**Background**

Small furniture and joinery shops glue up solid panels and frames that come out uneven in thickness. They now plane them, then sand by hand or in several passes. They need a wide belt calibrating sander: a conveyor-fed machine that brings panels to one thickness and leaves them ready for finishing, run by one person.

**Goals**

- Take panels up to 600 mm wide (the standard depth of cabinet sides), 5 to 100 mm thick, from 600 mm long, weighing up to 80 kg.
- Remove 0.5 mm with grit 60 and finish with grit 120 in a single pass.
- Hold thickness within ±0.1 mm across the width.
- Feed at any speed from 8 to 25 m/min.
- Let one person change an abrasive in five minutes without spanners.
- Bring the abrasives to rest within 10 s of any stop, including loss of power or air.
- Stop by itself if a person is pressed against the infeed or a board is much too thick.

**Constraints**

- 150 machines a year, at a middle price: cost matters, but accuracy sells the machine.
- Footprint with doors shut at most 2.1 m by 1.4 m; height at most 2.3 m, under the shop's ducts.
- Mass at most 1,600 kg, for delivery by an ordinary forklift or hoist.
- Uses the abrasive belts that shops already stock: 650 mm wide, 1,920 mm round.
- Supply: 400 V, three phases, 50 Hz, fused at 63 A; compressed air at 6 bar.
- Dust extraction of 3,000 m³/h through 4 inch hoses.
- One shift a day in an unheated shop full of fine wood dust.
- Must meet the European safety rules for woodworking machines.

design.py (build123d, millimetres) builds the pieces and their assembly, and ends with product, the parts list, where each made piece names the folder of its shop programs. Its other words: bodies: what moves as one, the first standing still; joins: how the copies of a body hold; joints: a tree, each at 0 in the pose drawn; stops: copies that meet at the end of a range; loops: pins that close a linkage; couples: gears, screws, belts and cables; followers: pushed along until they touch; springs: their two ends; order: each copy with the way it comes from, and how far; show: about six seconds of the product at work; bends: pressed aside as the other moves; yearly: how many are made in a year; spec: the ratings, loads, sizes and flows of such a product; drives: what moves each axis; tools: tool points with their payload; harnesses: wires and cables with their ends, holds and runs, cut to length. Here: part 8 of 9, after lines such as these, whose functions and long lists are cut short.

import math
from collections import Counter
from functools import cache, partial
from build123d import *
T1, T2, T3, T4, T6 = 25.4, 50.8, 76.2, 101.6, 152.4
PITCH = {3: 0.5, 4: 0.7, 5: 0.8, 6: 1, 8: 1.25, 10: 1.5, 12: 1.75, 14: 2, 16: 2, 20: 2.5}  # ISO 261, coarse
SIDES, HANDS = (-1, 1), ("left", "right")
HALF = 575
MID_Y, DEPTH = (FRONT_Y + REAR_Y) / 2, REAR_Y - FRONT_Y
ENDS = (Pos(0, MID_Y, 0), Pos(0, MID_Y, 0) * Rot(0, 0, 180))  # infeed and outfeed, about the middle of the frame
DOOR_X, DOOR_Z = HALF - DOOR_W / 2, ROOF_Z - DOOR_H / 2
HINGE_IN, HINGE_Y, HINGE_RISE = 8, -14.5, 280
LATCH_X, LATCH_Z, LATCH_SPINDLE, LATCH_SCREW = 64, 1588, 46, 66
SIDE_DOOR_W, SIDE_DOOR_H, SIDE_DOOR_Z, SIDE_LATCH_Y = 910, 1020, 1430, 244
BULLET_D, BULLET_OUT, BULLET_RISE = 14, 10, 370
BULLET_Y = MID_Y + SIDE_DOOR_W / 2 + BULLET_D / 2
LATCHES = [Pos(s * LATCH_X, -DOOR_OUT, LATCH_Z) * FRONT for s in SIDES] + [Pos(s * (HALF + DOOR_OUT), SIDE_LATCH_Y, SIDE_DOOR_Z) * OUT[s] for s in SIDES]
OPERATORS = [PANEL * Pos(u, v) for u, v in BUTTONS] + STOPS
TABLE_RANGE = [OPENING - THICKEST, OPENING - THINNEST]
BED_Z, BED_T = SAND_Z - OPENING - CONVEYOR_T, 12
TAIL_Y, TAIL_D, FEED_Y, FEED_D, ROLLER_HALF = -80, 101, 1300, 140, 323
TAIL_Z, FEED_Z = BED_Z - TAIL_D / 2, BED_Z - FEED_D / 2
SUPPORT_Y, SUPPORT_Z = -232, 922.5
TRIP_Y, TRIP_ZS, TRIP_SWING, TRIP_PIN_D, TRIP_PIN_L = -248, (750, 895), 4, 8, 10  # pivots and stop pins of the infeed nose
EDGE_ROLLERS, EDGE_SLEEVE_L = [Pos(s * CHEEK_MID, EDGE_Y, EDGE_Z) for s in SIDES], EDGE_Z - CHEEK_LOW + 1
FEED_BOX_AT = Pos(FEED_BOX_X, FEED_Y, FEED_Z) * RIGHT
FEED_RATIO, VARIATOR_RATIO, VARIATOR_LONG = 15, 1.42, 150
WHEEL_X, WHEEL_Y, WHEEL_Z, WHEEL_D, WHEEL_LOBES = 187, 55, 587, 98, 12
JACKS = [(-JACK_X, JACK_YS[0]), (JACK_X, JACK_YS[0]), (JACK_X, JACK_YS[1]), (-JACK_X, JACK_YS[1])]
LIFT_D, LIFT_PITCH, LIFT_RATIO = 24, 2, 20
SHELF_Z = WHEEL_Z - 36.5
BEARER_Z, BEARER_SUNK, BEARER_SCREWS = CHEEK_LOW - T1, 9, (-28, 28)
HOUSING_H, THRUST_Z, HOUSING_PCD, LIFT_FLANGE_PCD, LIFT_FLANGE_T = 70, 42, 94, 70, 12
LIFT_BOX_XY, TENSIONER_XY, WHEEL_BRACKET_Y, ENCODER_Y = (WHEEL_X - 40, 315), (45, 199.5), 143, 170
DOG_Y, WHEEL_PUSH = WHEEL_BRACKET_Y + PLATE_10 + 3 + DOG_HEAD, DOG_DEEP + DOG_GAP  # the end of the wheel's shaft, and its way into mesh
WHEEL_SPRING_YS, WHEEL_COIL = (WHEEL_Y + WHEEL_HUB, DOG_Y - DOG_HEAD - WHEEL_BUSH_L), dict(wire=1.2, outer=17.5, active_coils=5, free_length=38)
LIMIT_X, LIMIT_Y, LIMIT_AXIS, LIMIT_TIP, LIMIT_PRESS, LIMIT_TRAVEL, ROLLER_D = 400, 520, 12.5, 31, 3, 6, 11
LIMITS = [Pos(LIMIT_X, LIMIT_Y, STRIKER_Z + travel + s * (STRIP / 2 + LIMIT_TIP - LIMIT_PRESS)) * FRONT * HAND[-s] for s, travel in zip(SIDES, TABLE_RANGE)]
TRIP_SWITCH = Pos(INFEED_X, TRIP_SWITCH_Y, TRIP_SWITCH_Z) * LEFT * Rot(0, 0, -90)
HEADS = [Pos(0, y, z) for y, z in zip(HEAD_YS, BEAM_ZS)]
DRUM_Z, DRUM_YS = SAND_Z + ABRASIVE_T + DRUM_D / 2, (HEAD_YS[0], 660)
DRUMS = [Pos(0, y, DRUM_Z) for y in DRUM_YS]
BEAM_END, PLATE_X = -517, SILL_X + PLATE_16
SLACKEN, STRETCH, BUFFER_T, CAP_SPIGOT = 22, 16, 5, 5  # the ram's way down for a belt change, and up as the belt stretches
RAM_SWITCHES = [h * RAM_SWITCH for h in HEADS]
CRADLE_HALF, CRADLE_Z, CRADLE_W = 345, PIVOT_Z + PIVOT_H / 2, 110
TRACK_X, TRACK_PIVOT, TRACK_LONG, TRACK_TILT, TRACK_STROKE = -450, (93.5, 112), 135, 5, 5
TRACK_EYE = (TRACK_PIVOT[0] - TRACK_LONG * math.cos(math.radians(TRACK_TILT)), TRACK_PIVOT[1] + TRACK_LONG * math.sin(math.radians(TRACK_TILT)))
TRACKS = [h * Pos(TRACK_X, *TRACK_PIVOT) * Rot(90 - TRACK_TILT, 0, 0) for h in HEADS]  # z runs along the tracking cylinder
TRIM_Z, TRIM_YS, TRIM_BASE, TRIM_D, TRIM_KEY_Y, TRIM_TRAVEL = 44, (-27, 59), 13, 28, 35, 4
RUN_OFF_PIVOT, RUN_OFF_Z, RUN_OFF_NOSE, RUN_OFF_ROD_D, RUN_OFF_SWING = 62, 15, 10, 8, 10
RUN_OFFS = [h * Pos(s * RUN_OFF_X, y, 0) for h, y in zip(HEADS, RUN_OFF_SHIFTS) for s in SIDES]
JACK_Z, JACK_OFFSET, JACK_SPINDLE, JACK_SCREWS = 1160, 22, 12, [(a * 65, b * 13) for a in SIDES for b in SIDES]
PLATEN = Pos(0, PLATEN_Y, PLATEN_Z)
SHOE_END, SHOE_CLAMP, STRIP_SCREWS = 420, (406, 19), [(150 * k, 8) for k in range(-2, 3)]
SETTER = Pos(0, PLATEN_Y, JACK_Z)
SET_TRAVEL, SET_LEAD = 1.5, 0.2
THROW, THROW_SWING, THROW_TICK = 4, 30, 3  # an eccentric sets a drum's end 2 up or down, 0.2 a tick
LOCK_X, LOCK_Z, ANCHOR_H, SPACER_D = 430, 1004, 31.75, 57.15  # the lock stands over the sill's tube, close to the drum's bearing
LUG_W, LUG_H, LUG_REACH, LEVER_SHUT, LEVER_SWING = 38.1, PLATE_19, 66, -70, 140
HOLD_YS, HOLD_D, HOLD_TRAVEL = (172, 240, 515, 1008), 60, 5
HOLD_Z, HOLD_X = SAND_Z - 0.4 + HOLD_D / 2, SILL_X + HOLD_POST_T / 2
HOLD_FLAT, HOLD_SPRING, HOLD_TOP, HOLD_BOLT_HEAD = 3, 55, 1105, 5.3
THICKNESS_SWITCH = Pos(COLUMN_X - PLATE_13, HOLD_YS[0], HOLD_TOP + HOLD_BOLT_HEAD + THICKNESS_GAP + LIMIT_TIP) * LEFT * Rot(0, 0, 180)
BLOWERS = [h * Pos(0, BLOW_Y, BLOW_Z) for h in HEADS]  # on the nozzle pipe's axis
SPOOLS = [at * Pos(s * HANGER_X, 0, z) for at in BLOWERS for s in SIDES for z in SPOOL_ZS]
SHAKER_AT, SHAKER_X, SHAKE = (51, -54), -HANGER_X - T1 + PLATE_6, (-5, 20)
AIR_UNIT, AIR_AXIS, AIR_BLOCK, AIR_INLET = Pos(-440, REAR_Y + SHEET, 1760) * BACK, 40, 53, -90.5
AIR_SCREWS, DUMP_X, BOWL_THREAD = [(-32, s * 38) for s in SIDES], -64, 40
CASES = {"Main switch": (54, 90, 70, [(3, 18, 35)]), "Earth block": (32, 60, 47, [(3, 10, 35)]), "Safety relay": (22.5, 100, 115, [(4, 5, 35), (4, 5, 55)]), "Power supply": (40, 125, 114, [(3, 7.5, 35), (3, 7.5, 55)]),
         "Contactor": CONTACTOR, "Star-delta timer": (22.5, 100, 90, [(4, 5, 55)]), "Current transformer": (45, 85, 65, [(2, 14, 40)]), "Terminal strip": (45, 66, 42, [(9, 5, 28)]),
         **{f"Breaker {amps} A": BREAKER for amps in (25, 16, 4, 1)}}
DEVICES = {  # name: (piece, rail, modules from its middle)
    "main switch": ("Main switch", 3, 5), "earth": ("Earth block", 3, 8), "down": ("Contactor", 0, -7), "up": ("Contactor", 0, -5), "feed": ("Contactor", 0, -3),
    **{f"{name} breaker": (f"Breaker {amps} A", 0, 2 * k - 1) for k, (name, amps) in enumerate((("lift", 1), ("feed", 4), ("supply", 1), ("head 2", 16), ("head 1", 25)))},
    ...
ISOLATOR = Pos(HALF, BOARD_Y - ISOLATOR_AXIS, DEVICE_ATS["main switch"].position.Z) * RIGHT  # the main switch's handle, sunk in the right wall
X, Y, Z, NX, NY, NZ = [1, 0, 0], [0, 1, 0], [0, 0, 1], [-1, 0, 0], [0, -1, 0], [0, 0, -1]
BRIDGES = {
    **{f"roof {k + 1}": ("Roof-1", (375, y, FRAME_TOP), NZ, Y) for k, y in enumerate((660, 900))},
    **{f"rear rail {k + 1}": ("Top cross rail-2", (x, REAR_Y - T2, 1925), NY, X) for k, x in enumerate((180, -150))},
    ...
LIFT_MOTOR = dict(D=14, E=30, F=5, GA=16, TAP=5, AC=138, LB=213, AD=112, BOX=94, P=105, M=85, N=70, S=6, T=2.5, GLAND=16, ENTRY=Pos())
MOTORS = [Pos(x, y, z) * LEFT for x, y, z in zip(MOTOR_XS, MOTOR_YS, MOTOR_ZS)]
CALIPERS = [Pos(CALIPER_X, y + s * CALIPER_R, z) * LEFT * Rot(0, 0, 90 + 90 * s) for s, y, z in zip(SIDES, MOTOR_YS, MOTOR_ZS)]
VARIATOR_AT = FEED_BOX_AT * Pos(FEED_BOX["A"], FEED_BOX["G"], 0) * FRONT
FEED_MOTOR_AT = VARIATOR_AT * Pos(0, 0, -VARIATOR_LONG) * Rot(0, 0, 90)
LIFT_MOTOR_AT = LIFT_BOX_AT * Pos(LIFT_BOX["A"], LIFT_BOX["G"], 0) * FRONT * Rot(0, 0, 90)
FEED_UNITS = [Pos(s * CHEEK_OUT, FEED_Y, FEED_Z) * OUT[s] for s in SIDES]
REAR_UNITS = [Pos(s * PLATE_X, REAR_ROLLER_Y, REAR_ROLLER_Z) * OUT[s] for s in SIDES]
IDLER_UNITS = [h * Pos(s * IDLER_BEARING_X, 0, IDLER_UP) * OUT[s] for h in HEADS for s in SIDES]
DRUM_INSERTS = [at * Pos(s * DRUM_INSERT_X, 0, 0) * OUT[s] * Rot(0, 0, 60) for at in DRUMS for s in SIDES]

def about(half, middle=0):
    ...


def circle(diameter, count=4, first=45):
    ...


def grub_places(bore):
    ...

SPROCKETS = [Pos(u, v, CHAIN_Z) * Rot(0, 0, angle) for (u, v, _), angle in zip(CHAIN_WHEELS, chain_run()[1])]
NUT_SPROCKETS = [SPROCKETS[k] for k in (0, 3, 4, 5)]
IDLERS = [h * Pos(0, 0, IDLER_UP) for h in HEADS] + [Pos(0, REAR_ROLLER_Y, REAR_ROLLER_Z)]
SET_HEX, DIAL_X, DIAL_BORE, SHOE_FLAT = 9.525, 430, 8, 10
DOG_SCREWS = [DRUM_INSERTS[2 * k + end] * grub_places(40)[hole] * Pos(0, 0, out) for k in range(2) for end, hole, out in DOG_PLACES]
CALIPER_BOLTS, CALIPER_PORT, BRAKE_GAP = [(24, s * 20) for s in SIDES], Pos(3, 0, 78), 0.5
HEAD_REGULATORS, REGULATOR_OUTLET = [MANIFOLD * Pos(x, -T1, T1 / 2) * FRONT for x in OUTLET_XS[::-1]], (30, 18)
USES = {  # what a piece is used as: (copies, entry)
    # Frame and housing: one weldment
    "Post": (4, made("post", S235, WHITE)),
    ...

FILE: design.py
# ---------------------------------------------------------------- Lists of copies
# Fasteners and other parts with several uses go by their kind, wherever they are used; the rest by their use.
FASTENERS = {"ISO4762": "Cap screw", "ISO4017": "Hex bolt", "ISO4026": "Grub screw", "ISO7045": "Pan screw", "ISO4032": "Nut", "ISO4035": "Thin nut", "ISO7040": "Lock nut", "ISO7089": "Washer", "ISO2338": "Dowel"}
SHARED = {"Trip switch": "Limit switch", "Trip plunger": "Limit plunger", "Deck grommet": "Wall grommet", "Guide nipple": "Grease nipple",
          **{f"{use} {half}": f"Limit {half}" for use in ("Thickness", "Ram") for half in ("switch", "plunger")},
          **{f"{use} rail": "Side rail" for use in ("Low side", "Drive door", "Door")}, "Feed washer": "Pivot washer",
          "Brake valve": "Solenoid valve", "Blower valve": "Solenoid valve",
          **{f"{use} bearing {ring}": f"Insert bearing {ring}" for use in ("Feed", "Idler", "Rear") for ring in ("inner", "outer")},
          "Door magnet nut": "Nut M4", "Panel nut": "Nut M4", "Trip switch nut": "Nut M4", "Air unit nut": "Nut M6", "Earth nut": "Nut M6",
          "Pivot eye": "Rod end", "Tracking eye": "Rod end", "Pivot ball": "Rod end ball", "Tracking ball": "Rod end ball",
          **{f"{use} bearing {ring}": f"Small bearing {ring}" for use in ("Support", "Hold-down") for ring in ("inner", "outer")}}
PIECES, COPIES, COUNTS = {}, {}, Counter()
for use, (count, entry) in USES.items():
    kind, _, size = entry.get("bought", "").partition(" ")
    piece = f"{FASTENERS[kind]} {size}" if kind in FASTENERS else SHARED.get(use, use)
    PIECES[piece], COPIES[use] = entry, [f"{piece}-{COUNTS[piece] + k + 1}" for k in range(count)]
    COUNTS[piece] += count


def every(*uses):
    return [copy for use in uses for copy in COPIES[use]]


def share(k, count, *uses):
    """Of pieces that are spread evenly over so many like units, the copies of unit k."""
    return [copy for use in uses for n, copy in enumerate(COPIES[use]) if n * count // len(COPIES[use]) == k]


def pick(use, *numbers):
    return [COPIES[use][n - 1] for n in numbers]


def listed(copies):
    return every(copies) if isinstance(copies, str) else copies


def joined(kind, firsts, seconds):
    """Joins two lists of copies in step; the shorter list is shared out evenly."""
    a, b = listed(firsts), listed(seconds)
    count = max(len(a), len(b))
    return [[a[k * len(a) // count], b[k * len(b) // count], kind] for k in range(count)]

def point(place):
    return [round(v, 3) for v in place.position]


def heading(place, way=(0, 0, 1)):
    return [round(v, 6) for v in (place * Pos(*way)).position - place.position]


RUN = NX  # drums and conveyor all turn about -x
ORDINALS, DOORS = ("First", "Second"), ("left door", "right door", "drive door", "belt door")
DOOR_LEAVES, DOOR_SEALS = every("Left door", "Right door", "Side door"), every("Front door seal", "Side door seal")
PUSHED = every("Green button", "Red button", "Stop mushroom")
BEZELS = every("Button bezel", "Stop bezel")
DEVICE_COPIES = {name: copy for piece in CASES for name, copy in zip([name for name in DEVICES if DEVICES[name][0] == piece], every(piece))}
BRIDGE_COPIES = dict(zip(BRIDGES, every("Bridge")))
FRONT_DOOR_SWING, SIDE_DOOR_SWING, BUTTON_TRAVEL = 103.5, 169, 4

# ---------------------------------------------------------------- Joins
SIDE_POSTS, SIDE_UPRIGHTS, DOOR_RAILS = pick("Post", 1, 3, 2, 4), pick("Upright", 1, 3, 2, 4), every("Drive door rail", "Door rail")
DOOR_BARS, DOOR_POSTS = every("Front door bar", "Side door bar"), every("Front door post", "Side door post")
END_RIVETS, SIDE_RIVETS, TOP_RIVETS = every("Rivet nut")[:8], every("Rivet nut")[8:16], every("Rivet nut")[16:]
WELDS = [
    (pick("Foot plate", 1, 2, 4, 3), "Foot"), ("Foot", "Post"), ("End rail", "Post"), ("Cover rail", "Post"), ("Base rail", SIDE_POSTS), ("Motor bearer", "End rail"),
    ("Base sheet", every("Foot", "End rail", "Base rail", "Motor bearer", "Low side rail")),
    (pick("Motor stud", 1, 2, 5, 6), ["Base rail-1"]), (pick("Motor stud", 3, 4, 7, 8), "Motor bearer"), (every("Front shelf", "Rear shelf"), "Post"), ("Wheel bracket", "Front shelf"), ("Limit bar", ["Sill-2"]),
    ("Shelf apron", every("Front shelf", "Rear shelf")), ("Shelf apron", "Post"), ("Shelf apron", pick("Post", 2, 1, 4, 3)), (pick("Shelf apron", 1, 3), pick("Shelf apron", 2, 4)),
    ("Sill", SIDE_POSTS), ("Guide pad", "Sill"), (every("Left sill plate", "Right sill plate"), "Sill"), (every("Left sill plate", "Right sill plate"), SIDE_POSTS), ("Upright", "Post"),
    ("Low side rail", SIDE_UPRIGHTS), (DOOR_RAILS, SIDE_UPRIGHTS), ("Top side rail", SIDE_UPRIGHTS), ("Top cross rail", "Upright"), ("Mid rail", "Upright"),
    ("Eye boss", "Top cross rail"), ("Latch keeper", pick("Upright", 1, 2)), ("Bullet pin", pick("Upright", 3, 4)), ("Roof", every("Top cross rail", "Top side rail")),
    (every("Front wall", "Rear wall"), "Upright"), (every("Front wall", "Rear wall"), "Mid rail"), ("Column", pick("Post", 1, 2)), ("Column", "Front wall"), ("Guard tab", "Column"),
    ("Switch tab", ["Column-2"]), ("Hinge pocket", "Stile"), ("Hinge pocket", "Cabinet shell"),
    ("Cabinet floor", every("Column", "Front wall")), ("Cabinet shell", every("Cabinet floor", "Front wall")), ("Lintel", "Cabinet shell"),
    ("Mullion", every("Cabinet floor", "Lintel")), ("Stile", "Cabinet shell"), ("Stile", "Cabinet floor"), ("Stile", "Lintel"), ("Interlock tab", pick("Upright", 1, 2)),
    ([host for host, *_ in BRIDGES.values()], "Bridge"), ("Front wall", "Plate boss"), ("Earth stud", every("Front wall", "Right door")),
    ("Dust outlet", "Roof"), *[([flange], every("Roof", f"{n} hood end", f"{n} hood front", f"{n} hood back")) for n, flange in zip(ORDINALS, every("Hood flange"))],
    *[(f"{n} hood {face}", every(f"{n} hood end", f"{n} hood web")) for n in ORDINALS for face in ("front", "back")],
    ("Hanger foot", "Roof"), ("Hanger foot", every("First hanger", "Second hanger")), ("Shaker lug", ["First hanger-1", "Second hanger-1"]), ("Blower plug", "Blower pipe"),
    ("Hinge leaf", DOOR_LEAVES[:2]), ("Bullet socket", "Side door"), (DOOR_BARS, DOOR_LEAVES), (DOOR_POSTS, DOOR_LEAVES),
    ("Bed rib", "Bed"), ("Take-up lug", "Cheek"), ("Tail hub", "Tail tube"), ("Feed disc", "Feed tube"), ("Feed disc", "Feed shaft"),
    (["Nose-1"], "Nose end"), ("Nose tube", "Nose end"), (["Nose-2"], every("Rear skirt", "Drive skirt")), ("Weld nut", every("Left skirt", "Right skirt")), ("Lift screw", "Lift flange"),
    *[(f"{n} pedestal", [f"{n} foot-1", f"Beam-{k + 1}"]) for k, n in enumerate(ORDINALS)],
    *[(f"{n} rib", [other]) for k, n in enumerate(ORDINALS) for other in (f"{n} foot-1", f"{n} pedestal-1", f"Beam-{k + 1}")],
    ("Beam plug", "Beam"), ("Cover tab", "Beam"), ("Lock lug", every("First end plate", "Second end plate")),
    ("Steel drum disc", "Steel drum"), ("Drum core disc", "Drum core"), (every("Steel drum disc", "Drum core disc"), "Drum shaft"),
    ("Idler disc", "Idler tube"), ("Idler disc", every("Idler shaft", "Rear roller shaft")),
    ("Cradle boss", "Cradle beam"), ("Ram cam", "Cradle beam"), ("Cradle cheek", "Cradle beam"), ("Cradle seat", "Cradle cheek"), ("Cradle apron", pick("Cradle seat", 1, 3)),
    *[(f"{n} brake post", f"{n} motor plate") for n in ORDINALS],
]
PRESSED = [
    ("Tail bearing outer", "Tail hub"), ("Tail bearing inner", "Tail axle"), ("Support bearing outer", "Support roller"), ("Support bearing inner", "Support axle"),
    ("Hold-down bearing outer", "Hold-down tube"), ("Hold-down bearing inner", "Hold-down axle"), ("Torque bush", "Torque arm"), ("Wheel bush", ["Wheel bracket-1"]),
    ("Pivot bush", "Cradle boss"), ("Piston", "Ram"), ("Head dowel", "Left sill plate"), ("End plate dowel", "Beam plug"),
    ("Counter case", ["Jack case-2"]), ("Conduit seal", "Front conduit"),
]
JOINS = [
    *[join for pair in WELDS for join in joined("weld", *pair)],
    *[join for pair in PRESSED for join in joined("press", *pair)],
    *joined("overmould", every("Feed cover", "Drum cover", "Infeed cover", "Hold-down cover"), every("Feed tube", "Drum core", "Hold-down tube")),
    *joined("stake", END_RIVETS, [copy for k in range(2) for copy in share(k, 2, "End rail", "Cover rail")]),
    *joined("stake", SIDE_RIVETS, [copy for pair in zip(every("Low side rail"), DOOR_RAILS) for copy in pair]),
    *joined("stake", TOP_RIVETS, every("Cover rail", "Drive door rail")),
    *joined("glue", "Platen felt", "Platen shoe"),
    *joined("glue", "Guide wiper", "Guide plate"),
    *joined("glue", "Ram buffer", "Cylinder cap"),
    *joined("glue", DOOR_SEALS, DOOR_BARS),
    *joined("glue", DOOR_SEALS, DOOR_POSTS),
    *joined("clamp", every("Meter clip", "Controller clip"), every("Meter case", "Controller")),
    *joined("press", "Clevis pin", "Clevis"),
    *joined("snap", "Clevis circlip", "Clevis pin"),
    *joined("press", "Busbar", "Breaker 25 A"),
    *joined("press", "Star link", [DEVICE_COPIES[f"star {no}"] for no in (1, 2)]),
    *[[DEVICE_COPIES[name], f"DIN rail-{rail + 1}", "snap"] for name, (_, rail, _) in DEVICES.items()],
    *joined("snap", "Duct lid", every("Duct", "Riser duct")),
    *joined("glue", "Tie mount", "Right door"),
]

# ---------------------------------------------------------------- Axes
BODIES, JOINTS, END_STOPS, COUPLES, FOLLOWERS, LOOPS, SPRINGS, DRIVES = {"frame": every("Post")}, [], [], [], [], [], [], []


def moving(name, kind, on, at, axis, copies, **more):
    """A body, and the joint of the same name on which it moves."""
    BODIES[name] = copies
    JOINTS.append({"name": name, "type": kind, "on": on, "moves": name, "at": point(at), "axis": axis, **more})


def ends_at(joint, value, *between):
    END_STOPS.append({"joint": joint, "at": value, "between": list(between)})


def follows(joint, drive, between, **more):
    COUPLES.append({"follows": joint, "drive": drive, "between": between, **more})


def driven(joint, by, rated, peak, speed, brake=False):
    DRIVES.append({"joint": joint, "by": by, "rated": rated, "peak": peak, "speed": speed, "brake": brake})


def plunger(name, on, at, copy, case, striker):
    """A limit switch, whose own spring pushes its plunger out against the striker."""
    moving(name, "slide", on, at * Pos(0, 0, LIMIT_AXIS), heading(at, (0, -1, 0)), [copy], range=[0, LIMIT_TRAVEL])
    FOLLOWERS.append({"joint": name, "between": [copy, striker], "toward": -1})
    for end in (0, LIMIT_TRAVEL):
        ends_at(name, end, copy, case)


# Table: motor, worm box, chain, four nuts on self-locking screws
moving("table", "slide", "frame", Pos(0, MID_Y, BED_Z), Z, every(
    "Bed", "Bed rib", "Cheek", "Cheek screw", "Take-up lug", "Take-up screw", "Take-up nut", "Bearer", "Bearer screw", "Guide bar", "Guide bar screw", "Conveyor belt", "Tail axle",
    "Tail bearing inner", "Feed bearing", "Feed bearing outer", "Feed bearing screw", "Support axle", "Support bearing inner", "Support screw", "Left skirt",
    "Right skirt", "Rear skirt", "Drive skirt", "Short stud", "Skirt stud", "Skirt screw", "Weld nut", "Nose pin", "Trip switch", "Trip switch screw", "Trip switch nut",
    "Feed box case", "Torque arm", "Torque arm screw", "Torque bush", "Torque pin", "Variator case", "Variator bolt", "Feed motor case", "Feed motor bolt",
    "Edge roller race", "Edge roller sleeve", "Edge roller screw", "Striker", "Striker screw", "Lift screw", "Lift flange", "Lift flange screw")
    + ["Nose-2", BRIDGE_COPIES["skirt 1"], BRIDGE_COPIES["skirt 2"]], range=TABLE_RANGE)
for end in TABLE_RANGE:
    ends_at("table", end, "Guide bar-1", "Guide plate-1")
for k, at in enumerate(NUT_SPROCKETS):
    moving(f"lift nut {k + 1}", "hinge", "frame", at, Z, share(k, 4, "Lift nut", "Thrust washer", "Nut key", "Nut sprocket", "Nut circlip"))
    follows(f"lift nut {k + 1}", "table", share(k, 4, "Lift nut", "Lift screw"), ratio=-360 / LIFT_PITCH)
    follows("lift pinion", f"lift nut {k + 1}", ["Pinion-1", f"Nut sprocket-{k + 1}"], belt="Chain-1", crossed=True)
moving("lift pinion", "hinge", "frame", SPROCKETS[2], Z, every("Pinion shaft", "Pinion", "Pinion key", "Pinion spacer", "Pinion circlip", "Lift box wheel"))
moving("chain tensioner", "hinge", "frame", SPROCKETS[1], Z, every("Tensioner sprocket"))
follows("chain tensioner", "lift nut 1", ["Tensioner sprocket-1", "Nut sprocket-1"], belt="Chain-1")
moving("lift worm", "hinge", "frame", LIFT_MOTOR_AT, Y, every("Lift box worm", "Lift motor shaft", "Clutch shaft", "Clutch screw", "Encoder hub", "Encoder grub"))
follows("lift worm", "lift pinion", every("Lift box worm", "Lift box wheel"), ratio=LIFT_RATIO, unit=True)
moving("handwheel", "turn-slide", "frame", Pos(WHEEL_X, WHEEL_BRACKET_Y, WHEEL_Z), Y, every("Wheel shaft", "Handwheel", "Handwheel screw"), range={"slide": [0, WHEEL_PUSH], "turn": [0, 360]})
ends_at("handwheel.slide", 0, "Wheel shaft-1", "Wheel bush-1")
ends_at("handwheel.slide", WHEEL_PUSH, "Wheel shaft-1", "Clutch shaft-1")
SPRINGS.append({"copy": "Wheel spring-1", "from": ["handwheel", [WHEEL_X, WHEEL_SPRING_YS[0], WHEEL_Z]], "to": ["frame", [WHEEL_X, WHEEL_SPRING_YS[1], WHEEL_Z]]})
driven("table", every("Lift motor case", "Lift motor shaft"), 9000, 18000, 2.3)
for k, (name, at) in enumerate(zip(("lower limit", "upper limit"), LIMITS)):
    plunger(name, "frame", at, *share(k, 2, "Limit plunger", "Limit switch"), "Striker-1")

# The infeed nose is a stop plate, for a knee or a hip
moving("stop plate", "hinge", "table", Pos(0, TRIP_Y, TRIP_ZS[0]), NX, ["Nose-1", *every("Nose end", "Nose tube")], range=[0, TRIP_SWING], holds_by="hand")
for end in (0, TRIP_SWING):
    ends_at("stop plate", end, "Nose end-1", *pick("Nose pin", 2))
plunger("trip", "table", TRIP_SWITCH, *every("Trip plunger", "Trip switch"), "Nose-1")

# Conveyor: motor, variator, worm box
moving("feed", "hinge", "table", FEED_BOX_AT, RUN, every("Feed shaft", "Feed tube", "Feed cover", "Feed disc", "Feed bearing inner", "Feed bearing grub", "Feed box wheel", "Feed key", "Feed washer", "Feed end screw"))
moving("feed worm", "hinge", "table", VARIATOR_AT, Z, every("Feed box worm", "Variator output"))
follows("feed worm", "feed", every("Feed box worm", "Feed box wheel"), ratio=FEED_RATIO, unit=True)
moving("feed motor", "hinge", "table", FEED_MOTOR_AT, Z, every("Variator sun", "Feed motor shaft"))
follows("feed motor", "feed worm", every("Variator sun", "Variator output"), ratio=VARIATOR_RATIO, unit=True)
moving("speed knob", "hinge", "table", VARIATOR_AT * Pos(115, 0, -VARIATOR_LONG / 2), heading(VARIATOR_AT, X), every("Variator knob"), holds_by=every("Variator knob", "Variator case"))
moving("tail roller", "hinge", "table", Pos(0, TAIL_Y, TAIL_Z), RUN, every("Tail tube", "Tail hub", "Tail bearing outer"))
follows("tail roller", "feed", every("Tail tube", "Feed cover"), belt="Conveyor belt-1")
for k, end in enumerate(ENDS):
    moving(f"support roller {k + 1}", "hinge", "table", end * Pos(0, SUPPORT_Y - MID_Y, SUPPORT_Z), RUN, share(k, 2, "Support roller", "Support bearing outer"))
    moving(f"edge roller {k + 1}", "hinge", "table", EDGE_ROLLERS[k], Z, share(k, 2, "Edge roller"))
driven("feed", every("Feed motor case", "Feed motor shaft"), 150, 300, 400, brake=True)

# The platen is set by a dial and two jacks
SET_RANGE = [-SET_TRAVEL, SET_TRAVEL]
moving("platen dial", "hinge", "frame", SETTER * Pos(DIAL_X, JACK_OFFSET, 0), X, every("Setting shaft", "Setting shaft screw", "Jack worm", "Counter hub", "Dial", "Dial screw"),
       range=[360 * end / SET_LEAD for end in SET_RANGE], holds_by=["Jack worm-1", "Jack case-1"])
moving("platen height", "slide", "frame", SETTER, Z, every("Platen beam", "Jack spindle", "Jack nut"), range=SET_RANGE)
follows("platen height", "platen dial", ["Jack spindle-1", "Jack worm-1"], ratio=SET_LEAD / 360, unit=True)
for end in SET_RANGE:
    ends_at("platen height", end, "Jack spindle-1", "Jack case-1")
moving("shoe knob", "screw", "platen shoe", PLATEN * Pos(SHOE_CLAMP[0], -SHOE_FLAT, SHOE_CLAMP[1]), [0, -1, 0], every("Shoe knob"), range=[0, 11000], pitch=PITCH[5], comes_out=True)
moving("platen shoe", "slide", "platen height", PLATEN, X, every("Platen shoe", "Platen felt", "Graphite cloth", "Cloth strip", "Cloth screw"),
       range=[0, 800], comes_out=True, after={"belt door latch": 90, "belt door": 100, "shoe knob": 2700})

# Heads
for k, (head, n) in enumerate(zip(HEADS, ORDINALS)):
    no = k + 1
    moving(f"drum {no} height", "hinge", "frame", DRUMS[k] * Pos(0, THROW, 0), NX, share(k, 2, "Eccentric", "Drum bearing outer"),
           range=list(about(THROW_SWING)), holds_by=[f"Eccentric-{2 * k + 1}", f"{n} pedestal-1"])
    for end in about(THROW_SWING):
        ends_at(f"drum {no} height", end, f"Eccentric-{2 * k + 1}", *pick("Eccentric screw", 6 * k + 1))
    shell = [every("Steel drum", "Steel drum disc"), every("Drum cover", "Drum core", "Drum core disc")][k] + share(k, 2, "Drum bearing inner", "Dog screw")
    moving(f"drum {no}", "hinge", f"drum {no} height", DRUMS[k], RUN, share(k, 2, "Drum shaft", "Drum pulley", "Drum key") + share(k, 3, "End washer", "End bolt") + shell)
    moving(f"motor {no}", "hinge", "frame", MOTORS[k], RUN, every(f"{n} motor shaft", f"{n} pulley") + share(k, 2, "Brake disc", "Brake disc screw")
           + [every("Large end washer", "Large end bolt"), share(2, 3, "End washer", "End bolt")][k])
    follows(f"motor {no}", f"drum {no}", [f"{n} pulley-1", f"Drum pulley-{no}"], belt=f"{n} V-belt-1")
    driven(f"drum {no}", every(f"{n} motor case", f"{n} motor shaft"), *[(51, 110, 11940), (42, 90, 9880)][k], brake=True)
    moving(f"caliper {no}", "slide", "frame", CALIPERS[k] * Pos(27, 0, 24), NX, [f"Caliper-{no}", f"Elbow-{6 + no}"], range=[0, BRAKE_GAP])
    ends_at(f"caliper {no}", 0, f"Caliper-{no}", f"Caliper carrier-{no}")
    ends_at(f"caliper {no}", BRAKE_GAP, f"Caliper-{no}", f"Brake disc-{no}")
    moving(f"brake {no}", "slide", f"caliper {no}", CALIPERS[k] * Pos(-15, 0, 50), X, [f"Brake pad-{no}"], range=[0, 2 * BRAKE_GAP], after={f"caliper {no}": BRAKE_GAP})
    ends_at(f"brake {no}", 0, f"Brake pad-{no}", f"Caliper-{no}")
    ends_at(f"brake {no}", 2 * BRAKE_GAP, f"Brake pad-{no}", f"Brake disc-{no}")
    driven(f"brake {no}", share(k, 2, "Caliper", "Brake pad"), 1700, 1700, 10)

    moving(f"tension {no}", "slide", "frame", head, Z, share(k, 2, "Ram", "Piston", "Piston circlip", "Piston seal", "Pivot washer", "Pivot bolt"), range=[-SLACKEN, STRETCH])
    ends_at(f"tension {no}", -SLACKEN, f"Piston-{no}", f"Tension cylinder-{no}")
    ends_at(f"tension {no}", STRETCH, f"Piston-{no}", f"Ram buffer-{no}")
    driven(f"tension {no}", share(k, 2, "Tension cylinder", "Ram"), 2860, 2860, 50)
    moving(f"tension valve {no}", "hinge", "frame", head * Pos(PLATE_X, 0, -T3), X, [f"Valve knob-{no}"], range=[0, 90], holds_by=share(k, 2, "Valve knob", "Tension valve"))
    moving(f"cradle {no}", "hinge", f"tension {no}", head * Pos(0, 0, CRADLE_Z), Z, share(
        k, 2, "Cradle beam", "Cradle boss", "Cradle cheek", "Cradle seat", "Cradle apron", "Ram cam", "Pivot bush", "Idler bearing", "Idler bearing outer", "Idler bearing screw",
        "Tracking ball", "Tracking spacer", "Tracking bolt", "Tracking bolt nut"))
    moving(f"idler {no}", "hinge", f"cradle {no}", IDLERS[k], RUN, share(k, 2, "Idler shaft", "Idler bearing inner", "Idler bearing grub") + share(k, 3, "Idler tube", "Idler disc"))
    follows(f"idler {no}", f"drum {no}", [f"Idler tube-{no}", shell[0]], belt=f"{n} abrasive-1")
    plunger(f"belt break {no}", "frame", RAM_SWITCHES[k], *share(k, 2, "Ram plunger", "Ram switch", "Ram cam"))
    for side, at, rod, case in zip(HANDS, RUN_OFFS[2 * k :], share(k, 2, "Run-off rod"), share(k, 2, "Run-off switch")):
        moving(f"{side} run-off {no}", "hinge", "frame", at * Pos(0, RUN_OFF_PIVOT, RUN_OFF_Z), Z, [rod], range=list(about(RUN_OFF_SWING)))
        for end in about(RUN_OFF_SWING):
            ends_at(f"{side} run-off {no}", end, rod, case)

    trim = head * Pos(TRACK_X, 0, TRIM_Z)
    moving(f"trim knob {no}", "hinge", "frame", trim, Y, share(k, 2, "Trim spindle", "Trim knob", "Trim knob screw"), range=[s * round(360 * TRIM_TRAVEL / PITCH[12]) for s in SIDES])
    moving(f"trim {no}", "slide", "frame", trim, Y, share(k, 2, "Trim plunger", "Pivot eye bolt", "Pivot eye nut", "Pivot eye"), range=[-TRIM_TRAVEL, TRIM_TRAVEL])
    follows(f"trim {no}", f"trim knob {no}", share(k, 2, "Trim plunger", "Trim spindle"), ratio=-PITCH[12] / 360)
    moving(f"tracker {no}", "ball", f"trim {no}", TRACKS[k], X, share(k, 2, "Tracking cylinder", "Pivot ball", "Clevis", "Clevis screw", "Clevis pin", "Clevis circlip", "Banjo stud", "Banjo body"))
    moving(f"tracking {no}", "slide", f"tracker {no}", TRACKS[k], heading(TRACKS[k]), share(k, 2, "Tracking rod", "Tracking nut", "Tracking eye"), range=list(about(TRACK_STROKE / 2)))
    LOOPS.append({"type": "ball", "between": [f"tracking {no}", f"cradle {no}"], "at": point(head * Pos(TRACK_X, *TRACK_EYE)), "axis": X})
    driven(f"tracking {no}", share(k, 2, "Tracking cylinder", "Tracking rod"), 990, 1178, 30)

    moving(f"blower {no}", "slide", "frame", BLOWERS[k], X, share(k, 2, "Blower pipe", "Blower plug", "Nozzle", "Shaker link", "Link nut", "Shaker rod", "Shaker rod nut") + pick("Elbow", 4 + no), range=list(SHAKE))
    driven(f"blower {no}", share(k, 2, "Shaker cylinder", "Shaker rod"), 247, 295, 100)
    for s, end in zip(SIDES, SHAKE):
        ends_at(f"trim {no}", s * TRIM_TRAVEL, *share(k, 2, "Trim plunger", "Trim key bolt"))
        ends_at(f"tracking {no}", s * TRACK_STROKE / 2, f"Tracking rod-{no}", f"Tracking cylinder-{no}")
        ends_at(f"blower {no}", end, f"Shaker rod-{no}", f"Shaker cylinder-{no}")
    for spool, at in zip(share(k, 2, "Spool"), SPOOLS[4 * k :]):
        moving(spool.lower(), "hinge", "frame", at, Y, [spool])
    for spool in share(k, 2, "Spool")[::2]:
        follows(spool.lower(), f"blower {no}", [spool, f"Blower pipe-{no}"], friction=True)

    lock = Pos(LOCK_X, DRUM_YS[k], LOCK_Z)
    moving(f"lock spacer {no}", "slide", "frame", lock, X, share(k, 2, "Lock spacer", "T-nut"), range=[0, 80], comes_out=True, after={"belt door latch": 90, "belt door": 100, f"lock {no}": LEVER_SWING})
    moving(f"lock {no}", "screw", f"lock spacer {no}", lock, Z, [f"Lock lever-{no}"], range=[0, LEVER_SWING], pitch=PITCH[12])
moving("rear roller", "hinge", "frame", IDLERS[2], RUN, every("Rear roller shaft", "Rear bearing inner", "Rear bearing grub") + share(2, 3, "Idler tube", "Idler disc"))
follows("rear roller", "drum 2", ["Idler tube-3", "Drum cover-1"], belt="Second abrasive-1")

# Hold-down rollers: each end hangs on a bolt that is screwed through the axle and locked by a jam nut under it
HOLD_COVERS = every("Infeed cover", "Hold-down cover")
for k, y in enumerate(HOLD_YS):
    name = f"hold-down {k + 1}"
    moving(name, "slide", "frame", Pos(0, y, HOLD_Z), Z, share(k, 4, "Hold-down axle", "Hold-down bearing inner", "Hold-down bolt", "Hold-down nut"), range=[0, HOLD_TRAVEL])
    ends_at(name, 0, *share(2 * k, 8, "Hold-down bolt", "Hold-down bracket"))
    ends_at(name, HOLD_TRAVEL, f"Hold-down axle-{k + 1}", f"Hold-down bracket-{2 * k + 1}")
    moving(f"{name} roller", "hinge", name, Pos(0, y, HOLD_Z), X, [*share(k, 4, "Hold-down tube", "Hold-down bearing outer"), HOLD_COVERS[k]])
    for s, copy in zip(SIDES, share(k, 4, "Hold-down spring")):
        SPRINGS.append({"copy": copy, "from": [name, [s * HOLD_X, y, HOLD_Z + HOLD_FLAT]], "to": ["frame", [s * HOLD_X, y, HOLD_Z + HOLD_FLAT + HOLD_SPRING]]})
# Stock 4 over size lifts the first roller against a switch, which trips the stop before the roller goes solid
plunger("thickness trip", "frame", THICKNESS_SWITCH, *every("Thickness plunger", "Thickness switch"), *pick("Hold-down bolt", 2))
for copy, (x, y) in zip(every("Boot"), JACKS):
    SPRINGS.append({"copy": copy, "from": ["frame", [x, y, SHELF_Z + HOUSING_H]], "to": ["table", [x, y, BEARER_Z - LIFT_FLANGE_T]]})

# Air
moving("dump valve", "hinge", "frame", AIR_UNIT * Pos(DUMP_X, 0, AIR_AXIS), Z, every("Dump knob"), range=[0, 90], holds_by=every("Dump knob", "Air unit"))
moving("regulator", "hinge", "frame", AIR_UNIT * Pos(0, 0, AIR_AXIS), Z, every("Regulator knob"), holds_by=every("Regulator knob", "Air unit"))
for k, at in enumerate(HEAD_REGULATORS):
    moving(f"head regulator {k + 1}", "hinge", "frame", at, Z, share(k, 2, "Head regulator knob"), holds_by=share(k, 2, "Head regulator knob", "Head regulator"))

# Doors, latches and buttons
moving("main switch", "hinge", "frame", ISOLATOR, X, every("Isolator handle"), range=[0, 90], holds_by=every("Isolator handle", "Isolator cup"))
for k, (name, leaf) in enumerate(zip(DOORS, DOOR_LEAVES)):
    s, fittings = SIDES[k % 2], share(k, 4, "Latch case", "Latch button", "Latch screw") + DOOR_BARS[2 * k : 2 * k + 2] + DOOR_POSTS[2 * k : 2 * k + 2]
    if k < 2:
        moving(name, "hinge", "frame", Pos(s * (HALF - HINGE_IN), HINGE_Y, DOOR_Z), [0, 0, s], [leaf, *fittings, *share(k, 2, "Hinge leaf", "Front door seal")], range=[0, FRONT_DOOR_SWING], after={f"{name} latch": 90})
    else:
        moving(name, "hinge", "frame", Pos(s * (HALF + BULLET_OUT), BULLET_Y, SIDE_DOOR_Z), [0, 0, s],
               [leaf, *fittings, *share(k - 2, 2, "Bullet socket", "Side door seal", "Door magnet", "Door magnet screw", "Door magnet nut")],
               range=[0, SIDE_DOOR_SWING], after={f"{name} latch": 90}, lifts_off=True)
    moving(f"{name} latch", "hinge", name, LATCHES[k] * Pos(0, LATCH_SPINDLE, 0), heading(LATCHES[k], (0, 0, s)), share(k, 4, "Latch handle", "Latch cam", "Cam screw"),
           range=[0, 90], holds_by=share(k, 4, "Latch handle", "Latch case"))
BODIES["right door"] += every("Control plate", "Panel screw", "Panel nut", "Meter case", "Meter dial", "Meter clip", "Controller", "Controller keys", "Controller display", "Controller clip")
BODIES["right door"] += BEZELS[:-1] + every("Contact block")[:-1] + every("Tie mount") + share(1, 2, "Earth stud", "Earth nut")
BUTTON_NAMES = ("start head 1", "start head 2", "table up", "table down", "start feed", "power on", "stop head 1", "stop head 2", "stop feed", "emergency stop", "rear emergency stop")
for name, button, bezel, at in zip(BUTTON_NAMES, PUSHED, BEZELS, OPERATORS):
    moving(name, "slide", "right door" if bezel in BODIES["right door"] else "frame", at, heading(at, (0, 0, -1)), [button], range=[0, BUTTON_TRAVEL])
    for end in (0, BUTTON_TRAVEL):
        ends_at(name, end, button, bezel)


# ---------------------------------------------------------------- Order of assembly
def put(copies, **moves):
    """A step. The moves, such as z=20, x=-500, lead from the piece's place outward."""
    step = {"put": [copies] if isinstance(copies, str) and copies.startswith("@") else listed(copies)}
    path = [[length * (axis == name[0]) for axis in "xyz"] for name, length in moves.items()]
    if len(path) == 1:
        travel = abs(sum(path[0]))
        return [{**step, "from": [v / travel for v in path[0]], "travel": travel}]
    return [{**step, "path": path} if path else step]


def mirrored(moves):
    """The same way, on the other side along the axis of its last move."""
    return {name: -length if name[0] == list(moves)[-1][0] else length for name, length in moves.items()}


def apart(copies, **moves):
    """The second half of the copies comes this way, the first half the mirrored way."""
    copies = listed(copies)
    return put(copies[: len(copies) // 2], **mirrored(moves)) + put(copies[len(copies) // 2 :], **moves)


def aimed(copies, places, travel, way=(0, 0, 1)):
    return [{"put": [copy], "from": heading(at, way), "travel": travel} for copy, at in zip(listed(copies), places)]


def laid(name):
    return [{"put": every(name), "in_place": "wound"}]


def steps(*lists):
    return [step for some in lists for step in some]


def built(name, *lists, **moves):
    """A unit that is built aside and then put in."""
    return [{"group": name, "steps": steps(*lists)}, *put(f"@{name}", **moves)]


def bearing_unit(name, k):
    return [every(name + ring)[k] for ring in ("", " outer", " inner")]


def grubs(copies, units, bore):
    return aimed(copies, [at * grub for at in units for grub in grub_places(bore)], 12)


def bridges(*uses):
    return [{"put": [copy], "from": out, "travel": 40} for copy, (host, _, out, _) in zip(every("Bridge"), BRIDGES.values()) if host in every(*uses)]


def frame_steps():
    hoods = [put("Hood flange", z=-50)] + [put(f"{n} hood {sheet}", z=-50) for n in ORDINALS for sheet in ("front", "back")] + [put(f"{n} hood web", x=500) for n in ORDINALS]
    hoods += [apart(f"{n} hood end", x=250) for n in ORDINALS]
    return steps(
        put("Foot plate"), put("Foot", z=50), put("Base sheet", z=50), put("Post", z=50), bridges("Post"), apart("End rail", y=120), apart("Cover rail", y=120), put(["Base rail-2"], z=900),
        built("drive base rail", put(["Base rail-1"]), put(pick("Motor stud", 1, 2, 5, 6), z=60), z=900), built("motor bearer", put("Motor bearer"), put(pick("Motor stud", 3, 4, 7, 8), z=60), z=900),
        put("Front shelf", y=-300), bridges("Front shelf"), put("Rear shelf", y=300), apart(pick("Shelf apron", 2, 4), y=300), apart(pick("Shelf apron", 1, 3), y=300),
        put(["Wheel bracket-2"], z=400), put(["Wheel bracket-1"], y=-100),
        put("Sill", z=100), put("Guide pad", z=-50), bridges("Sill"), put("Limit bar", x=200), bridges("Limit bar"),
        put(every("Left sill plate", "Right sill plate"), z=50), apart(SIDE_UPRIGHTS, x=60), apart("Low side rail", x=60), bridges("Upright", "Low side rail"),
        apart(DOOR_RAILS, x=60), put("Top side rail", z=60),
        put("Top cross rail", z=100), bridges("Top cross rail"), apart("Mid rail", y=80), bridges("Mid rail"), put("Eye boss", z=100), apart("Latch keeper", x=30),
        built("roof", put("Roof"), put("Dust outlet", z=50), *hoods, put("Hanger foot", z=-50), put(every("First hanger", "Second hanger"), z=-50), put("Shaker lug", x=-100), bridges("Roof"), z=950),
        put("Front wall", y=-50), put("Rear wall", y=50), put("Column", y=-150), put("Switch tab", y=-250), put("Guard tab", y=-50), put("Cabinet floor", y=-150), bridges("Cabinet floor"), put("Cabinet shell", y=-150),
        put("Lintel", y=-50), put("Hinge pocket", y=-80), put(every("Mullion", "Stile"), y=-50), put([*every("Plate boss"), "Earth stud-1"], y=-150), apart("Interlock tab", x=30), apart("Bullet pin", x=30),
        apart(END_RIVETS, y=20), apart(SIDE_RIVETS, x=20), apart(TOP_RIVETS[:4], z=20, y=200), put(TOP_RIVETS[4:], z=20, x=-40),
        put("Levelling foot", z=-70), put("Levelling nut", z=100))


def motor_steps(k):
    n, ends = ORDINALS[k], [every("Large end washer", "Large end bolt"), share(2, 3, "End washer", "End bolt")][k]
    return steps(
        put(share(k, 2, "Lower motor nut"), z=80),
        built(f"motor unit {k + 1}", put(f"{n} motor plate"), put(f"{n} brake post", z=50), put(every(f"{n} motor case", f"{n} motor shaft"), z=250), apart(pick(f"{n} motor bolt", 1, 3, 2, 4), z=(31, 26)[k], y=150),
              built(f"brake pulley {k + 1}", put(f"{n} pulley"), put(share(k, 2, "Brake disc"), x=80), put(share(k, 2, "Brake disc screw"), x=80), x=-150),
              put(ends[:1], x=-30), put(ends[1:], x=-50), put(share(k, 2, "Caliper carrier", "Caliper", "Brake pad"), z=250), put(share(k, 2, "Caliper bolt"), x=30), z=57, x=-750),
        put(share(k, 2, "Upper motor nut"), z=45))


def lift_steps():
    return steps(
        apart("Lift housing", z=2, y=-60, z2=150, y2=260), apart("Lift housing screw", z=150, y=200), apart("Grease nipple", y=50),
        *[put(share(k, 4, "Thrust seat", "Thrust washer"), z=100) for k in range(4)], apart("Lift nut", z=170, y=200),
        [{"put": [key], "path": [[12 * v for v in heading(at, Y)], [0, 0, -95], [0, 200 * SIDES[k // 2], 0]]} for k, (key, at) in enumerate(zip(every("Nut key"), NUT_SPROCKETS))],
        apart("Nut sprocket", z=-95, y=200), apart("Nut circlip", z=-70, y=200), put("Wheel bush", y=-150), put("Wheel shaft", y=250),
        built("lift drive", put(every("Lift box case", "Lift box wheel", "Lift box worm")), put(every("Lift motor case", "Lift motor shaft"), y=50),
              *[put([bolt], y=-17, z=math.copysign(40, heading(LIFT_MOTOR_AT, at)[2])) for bolt, at in zip(every("Lift motor bolt"), circle(LIFT_MOTOR["M"]))],
              put("Clutch shaft", y=-40), put("Clutch screw", z=20), put(every("Encoder case", "Encoder hub"), y=-170), put("Encoder grub", z=30), z=2.7, y=200, z2=450),
        put("Lift box screw", z=-30), put("Encoder screw", y=12.5, z=200),
        built("pinion shaft", put("Pinion shaft"), aimed("Pinion key", SPROCKETS[2:], 20, Y), z=-135), put(["Pinion circlip-2"], z=20),
        put("Pinion spacer", z=-60), put("Pinion", z=-50), put(["Pinion circlip-1"], z=-20),
        built("chain tensioner", put("Tensioner bolt"), put(every("Tensioner sprocket", "Tensioner race"), z=80), put("Tensioner spacer", z=60), z=-130, y=-200),
        put("Tensioner nut", z=120, y=-200), laid("Chain"),
        built("deck", put("Deck"), bridges("Deck"), put("Deck grommet", z=20), z=8, y=1050), apart("Deck screw", z=30, y=200),
        *[built(f"lift screw {k + 1}", put(share(k, 4, "Lift screw")), put(share(k, 4, "Lift flange"), z=30), put(share(k, 4, "Boot"), z=-260), z=150, y=200 * SIDES[k // 2]) for k in range(4)])


def small_roller(k, count, name, tube):
    rings = [share(2 * k + n, 2 * count, f"{name} bearing inner", f"{name} bearing outer") for n in range(2)]
    left, right = rings[::-1] if (name, k) == ("Support", 1) else rings
    return steps(put(share(k, count, tube)), put(share(k, count, f"{name} axle"), x=750), put(left, x=-120), put(right, x=120))


def guide_steps(k):
    mine, s = partial(share, k, 4), SIDES[k // 2]
    return built(f"guide {k + 1}", put(mine("Guide plate")), put(mine("Guide wiper"), z=20), z=-16, x=s * 250)


def table_steps():
    return steps(
        built("table unit", put("Bed"), put("Bed rib", z=-50), put("Conveyor belt", x=700),
              built("tail roller unit", put("Tail tube"), apart("Tail hub", x=40), put("Tail axle", x=750),
                    *[put(share(k, 2, "Tail bearing inner", "Tail bearing outer"), x=s * 80) for k, s in enumerate(SIDES)], x=750),
              built("feed roller unit", put("Feed tube"), apart("Feed disc", x=40), put("Feed shaft", x=-800), put("Feed cover", x=750), x=-800),
              *[built(f"cheek {k + 1}", put(share(k, 2, "Cheek")), put(share(k, 2, "Take-up lug"), x=s * 30), x=s * 220) for k, s in enumerate(SIDES)],
              *[put(share(k, 2, "Edge roller", "Edge roller race"), x=s * 40) for k, s in enumerate(SIDES)], put("Edge roller sleeve", z=-50), put("Edge roller screw", z=-80),
              apart("Cheek screw", x=50), *[put(bearing_unit("Feed bearing", k), x=s * 200) for k, s in enumerate(SIDES)], grubs("Feed bearing grub", FEED_UNITS, 30),
              apart("Feed bearing screw", x=50), *[built(f"take-up {k + 1}", put(share(k, 2, "Take-up screw")), put(share(k, 2, "Take-up nut"), y=80), y=-250) for k in range(2)],
              put("Bearer", z=-50), put("Bearer screw", z=-50), apart("Guide bar", x=50), apart("Guide bar screw", x=50),
              *[built(f"support roller unit {k + 1}", small_roller(k, 2, "Support", "Support roller"), z=80) for k in range(2)], put("Support screw", z=50), z=10, y=1450),
        put("Lift flange screw", z=-30), *[guide_steps(k) for k in range(4)], apart("Guide plate screw", z=-70, x=250), apart("Guide nipple", z=-20, x=250), put("Striker", x=250),
        put("Striker screw", x=260), *[put(share(k, 2, "Limit switch", "Limit plunger"), x=200) for k in range(2)], put("Limit switch screw", y=-50))


def blower_steps(k):
    mine = partial(share, k, 2)
    inner_nut, outer_nut = mine("Shaker rod nut")
    return steps(
        put(mine("Spool"), y=-50), put(mine("Spool screw"), y=-60),
        built(f"nozzle pipe {k + 1}", put(mine("Blower pipe")), put(mine("Blower plug"), x=-30), put(mine("Nozzle"), y=-20), x=-950),
        put(mine("Shaker cylinder", "Shaker rod"), y=45, x=-400), put(mine("Shaker nut"), x=-260), put([inner_nut], x=-200), put(mine("Shaker link"), x=-200),
        put([outer_nut, *mine("Link nut")], x=-200))


def hold_down_steps(k):
    mine = partial(share, k, 4)
    past_upright = dict(x=45, y=70, x2=1000) if k == 0 else dict(x=1000)
    left, right = mine("Hold-down bracket")
    return steps(
        put([left], **mirrored(past_upright)),
        built(f"hold-down roller unit {k + 1}", small_roller(k, 4, "Hold-down", "Hold-down tube"), put([HOLD_COVERS[k]], x=750), **past_upright),
        put([right], **past_upright), apart(mine("Hold-down spring"), **past_upright), apart(mine("Hold-down nut"), **past_upright),
        apart(mine("Hold-down screw"), z=105, **past_upright), apart(mine("Hold-down bolt"), z=105, **(dict(y=70, x=1000) if k == 0 else past_upright)))


def roller_steps(shell, discs, shaft):
    return steps(put(shell), apart(discs, x=40), put(shaft, x=-850))


def jack_steps(n, **moves):
    return steps(
        built(f"jack {n + 1}", put(share(n, 2, "Jack case", "Jack worm", "Jack spindle")), put(share(n, 2, "Jack nut"), z=-40), **moves),
        put(share(n, 2, "Jack screw"), x=moves["x"]))

def eccentric_steps(n):
    mine, s = partial(share, n, 4), SIDES[n % 2]
    (insert,) = put(mine("Drum bearing outer", "Drum bearing inner"), x=s * 60)
    swung_in = [{**insert, "turn": {"at": point(DRUM_INSERTS[n]), "axis": Z, "angle": 90}}]
    return steps(
        built(f"eccentric {n + 1}", put(mine("Eccentric")), swung_in, x=s * 160),
        put(mine("Eccentric screw"), x=s * 160))


def first_drum_steps():
    return steps(
        eccentric_steps(0), built("steel drum unit", roller_steps("Steel drum", "Steel drum disc", ["Drum shaft-1"]), x=950),
        built("end plate 1", put("First end plate"), put(["Lock lug-1"], z=-40), x=120), put(share(0, 2, "End plate dowel", "End plate screw"), x=50),
        eccentric_steps(1), aimed(share(0, 2, "Dog screw"), DOG_SCREWS[:3], 14))


def second_drum_steps():
    return steps(
        eccentric_steps(2), put(bearing_unit("Rear bearing", 0), x=-150),
        built("rubber drum unit", roller_steps("Drum core", "Drum core disc", ["Drum shaft-2"]), put("Drum cover", x=800), x=950),
        built("rear roller unit", roller_steps(["Idler tube-3"], share(2, 3, "Idler disc"), "Rear roller shaft"), x=850),
        built("end plate 2", put("Second end plate"), put(["Lock lug-2"], z=-40), x=120), put(share(1, 2, "End plate dowel", "End plate screw"), x=50),
        eccentric_steps(3), put(bearing_unit("Rear bearing", 1), x=160), aimed(share(1, 2, "Dog screw"), DOG_SCREWS[3:], 14), grubs("Rear bearing grub", REAR_UNITS, 30),
        apart("Rear bearing screw", x=160), *[jack_steps(n, x=s * 200) for n, s in enumerate(SIDES)], put("Platen beam", z=-17, x=950),
        built("shoe unit", put("Platen shoe"), put("Platen felt", z=-20), put("Graphite cloth", z=-40), put("Cloth strip", y=20), put("Cloth screw", y=20), x=900), put("Shoe knob", y=-30),
        put("Setting shaft", x=950), put("Setting shaft screw", z=-15), put(every("Counter case", "Counter hub"), x=120), put("Dial", x=120), put("Dial screw", z=30))


def tension_steps(k):
    mine = partial(share, k, 2)
    return steps(
        built(f"cylinder {k + 1}", put(mine("Tension cylinder")), put(mine("Ram seal"), z=100),
              built(f"ram {k + 1}", put(mine("Ram")), put(mine("Piston"), z=-180), put(mine("Piston circlip"), z=-180), put(mine("Piston seal"), z=-180), z=200),
              built(f"cap {k + 1}", put(mine("Cylinder cap")), put(mine("Ram wiper"), z=20), put(mine("Ram buffer"), z=-20), z=160), z=100),
        put(mine("Cylinder screw"), z=140),
        built(f"cradle unit {k + 1}", put(mine("Cradle beam")), put(mine("Cradle boss"), z=100), apart(mine("Cradle cheek"), x=30), put(mine("Cradle seat"), z=30),
              put(mine("Cradle apron"), x=-30), put(mine("Ram cam"), z=-30), apart(mine("Pivot bush"), z=40), z=160),
        put(mine("Pivot washer"), z=60), put(mine("Pivot bolt"), z=80),
        built(f"idler unit {k + 1}", roller_steps(share(k, 3, "Idler tube"), share(k, 3, "Idler disc"), mine("Idler shaft")),
              *[put(bearing_unit("Idler bearing", 2 * k + n), x=s * 60) for n, s in enumerate(SIDES)], grubs(mine("Idler bearing grub"), IDLER_UNITS[2 * k :], 30), z=60),
        put(mine("Idler bearing screw"), z=-40))


def tracking_steps(k):
    mine = partial(share, k, 2)
    return steps(
        built(f"trim unit {k + 1}", put(mine("Trim block")), put(mine("Trim plunger"), y=80), put(mine("Trim spindle"), y=-50),
              put(mine("Trim cover"), y=-40), put(mine("Trim cover screw"), y=-50), put(mine("Trim knob"), y=-40), put(mine("Trim knob screw"), z=30),
              put(mine("Pivot eye bolt"), z=-80), put(mine("Pivot eye nut"), z=30), put(mine("Pivot eye", "Pivot ball"), z=30), x=-130),
        put(mine("Trim block washer"), z=60), put(mine("Trim block screw"), z=60), put(mine("Trim key bolt"), x=-60),
        built(f"tracker unit {k + 1}", put(mine("Tracking cylinder", "Tracking rod")), aimed(mine("Clevis"), TRACKS[k:], 30, (0, 0, -1)),
              aimed(mine("Clevis screw"), [TRACKS[k]] * 4, 70, (0, 0, -1)), aimed(mine("Tracking nut"), TRACKS[k:], 40),
              [{"put": mine("Tracking eye", "Tracking ball"), "from": heading(TRACKS[k]), "travel": 40}],
              *[put(share(2 * k + n, 4, "Banjo stud", "Banjo body"), x=-40) for n in range(2)], y=-6, z=70, x=-150),
        put(mine("Clevis pin"), x=-100), aimed(mine("Clevis circlip"), TRACKS[k:], 15, Y), put(mine("Tracking spacer"), y=-60), put(mine("Tracking bolt"), x=-140), *[put([nut], x=30) for nut in mine("Tracking bolt nut")],
        put(f"{ORDINALS[k]} sensor arm", y=-100), put(mine("Sensor arm screw"), z=30),
        put(share(2 * k, 4, "Run-off switch", "Run-off rod"), y=100), put(share(2 * k, 4, "Run-off screw"), z=50),
        put(share(k, 2, "Ram switch", "Ram plunger"), y=-100), put(share(k, 2, "Ram switch screw"), z=50))


def valve_steps(k):
    mine, fittings = partial(share, k, 2), every("Straight fitting")[5 * k :]
    return steps(
        built(f"tracking valve unit {k + 1}", put(mine("Tracking valve")), put(fittings[:2], x=-20), put(share(k, 2, "Twin elbow"), x=20), z=50, x=-200),
        put(mine("Tracking valve screw"), z=55, x=-200),
        built(f"hand valve {k + 1}", put(mine("Tension valve", "Valve knob")), put(fittings[2:4], x=-20), x=200), put(mine("Valve screw"), x=150), put(fittings[4:5], x=20, y=100),
        put(pick("Pressure switch", k + 2), x=-20, y=100))


def air_steps():
    return steps(
        put("Wall grommet", y=20), put("Beam grommet", y=20),
        built("air set", put(every("Air unit", "Filter bowl", "Regulator knob", "Dump knob")), put("Air gauge", y=20), put(["Main elbow-1"], x=-20), y=50), put("Air unit screw", y=90), put("Air unit nut", y=-80, x=-300),
        built("valve block", put("Manifold"), put("Nipple", y=-20), put(every("Brake valve", "Blower valve"), y=-40), put(pick("Elbow", 1, 2, 3, 4), y=-20), put(["Main elbow-2"], x=-20),
              *[put(share(k, 2, "Head regulator", "Head regulator knob"), z=-20) for k in range(2)], put(["Pressure switch-1"], x=20), y=-60, x=-480), put("Manifold screw", y=20),
        put(pick("Elbow", 5, 6), x=240), put(pick("Elbow", 7, 8), x=-60), put("Shaker elbow", y=10, z=50, x=-360), put("Tee", x=-120))


def head_steps(k):
    mine, n = partial(share, k, 2), ORDINALS[k]
    return steps(
        built(f"head {k + 1}", put(f"{n} foot"), put(f"{n} pedestal", z=30), put(f"{n} rib", x=-100), put(mine("Beam"), z=150), put(mine("Beam plug"), x=30), put(mine("Cover tab"), x=-30), put(mine("Cable grommet"), z=20),
              (first_drum_steps, second_drum_steps)[k](),
              tension_steps(k), tracking_steps(k), valve_steps(k),
              put(mine("Drum key"), z=20), put(mine("Drum pulley"), x=-70), put(share(k, 3, "End washer"), x=-20), put(share(k, 3, "End bolt"), x=-40),
              x=-1150),
        put(mine("Head dowel", "Head screw"), z=35), put(f"{n} abrasive", x=950), put(share(2 * k + 1, 4, "Run-off switch", "Run-off rod"), x=260), put(share(2 * k + 1, 4, "Run-off screw"), z=50),
        put(mine("Edge sensor"), y=5, z=20, x=-300), put(mine("Edge sensor screw"), y=-12, z=60, x=-300),
        built(f"lock unit {k + 1}", put(mine("Lock lever")), put(mine("Lock spacer"), z=-90), put(mine("T-nut"), z=-30), x=200))


def feed_steps():
    return steps(
        apart(pick("Short stud", 1, 2) + pick("Skirt stud", 3, 4, 1, 2) + pick("Short stud", 3, 4), x=15),
        built("left skirt", put("Left skirt"), put(share(0, 2, "Weld nut"), x=40), x=-3, y=-400),
        built("right skirt", put("Right skirt"), put(share(1, 2, "Weld nut"), x=-40), bridges("Right skirt"), put(every("Trip switch", "Trip plunger"), x=-40),
              put("Trip switch screw", x=50), put("Trip switch nut", x=-20), x=26, z=5, y=-400),
        built("outfeed nose", put(["Nose-2"]), put("Rear skirt", x=60), put("Drive skirt", x=-60), z=230), apart(pick("Skirt screw", 1, 2, 7, 8, 3, 4, 5, 6), x=17),
        built("infeed nose", put(["Nose-1"]), apart("Nose end", x=30), put("Nose tube", y=100), y=-120), apart("Nose pin", x=30),
        put("Torque pin", x=-80), put("Feed key", z=30),
        built("feed drive", put(every("Feed box case", "Feed box wheel", "Feed box worm")), put("Torque arm", x=30), put("Torque arm screw", x=30), put("Torque bush", x=30),
              aimed_unit(every("Variator case", "Variator output", "Variator sun", "Variator knob")), aimed("Variator bolt", [VARIATOR_AT] * 4, 27, (0, 0, -1)),
              aimed_unit(every("Feed motor case", "Feed motor shaft")), aimed("Feed motor bolt", [VARIATOR_AT] * 4, 21, (0, 0, -1)), x=-220),
        put("Feed washer", x=-60), put("Feed end screw", x=-80))


def aimed_unit(copies):
    return [{"put": copies, "from": heading(VARIATOR_AT, (0, 0, -1)), "travel": 70}]


def thickness_switch_steps():
    return steps(put(every("Thickness switch", "Thickness plunger"), x=-60, z=-40, y=-300), put("Thickness switch screw", x=-45, y=-300))


def gland_steps():
    glands, nuts = every("Large gland", "Small gland"), every("Large gland nut", "Small gland nut")
    return steps(put(glands[:-1], y=62, z=-60, x=-900), put(nuts[:-1], y=-20, z=60, y2=-150), put(glands[-1:], y=30), put(nuts[-1:], y=-80, x=-400))


def cabinet_steps():
    return steps(
        *[put(copies, y=-150) for copies in ("Mounting plate", "Plate screw", "DIN rail", "Rail screw", "Duct", "Riser duct", "Duct screw", pick("Earth nut", 1))],
        *[put([copy], y=-150) for copy in DEVICE_COPIES.values()], put("Busbar", z=4.5, y=-150), put("Star link", z=5, y=-150), put("Conduit seal", y=-150),
        put(every("Isolator cup", "Isolator handle"), x=250), put("Isolator screw", x=-75, y=-150))


def panel_steps():
    fronts = [put(list(pair), y=-60) for pair in zip(every("Meter case") + BEZELS[:-1], every("Meter dial") + PUSHED)]
    return steps(
        built("control panel", put("Control plate"), *fronts, put(every("Controller", "Controller keys", "Controller display"), y=-60),
              put(every("Meter clip", "Controller clip"), y=60), put(every("Contact block")[:-1], y=60), y=-70),
        put("Panel screw", y=-20), put("Panel nut", y=20), put("Tie mount", y=20), put(pick("Earth nut", 2), y=20))
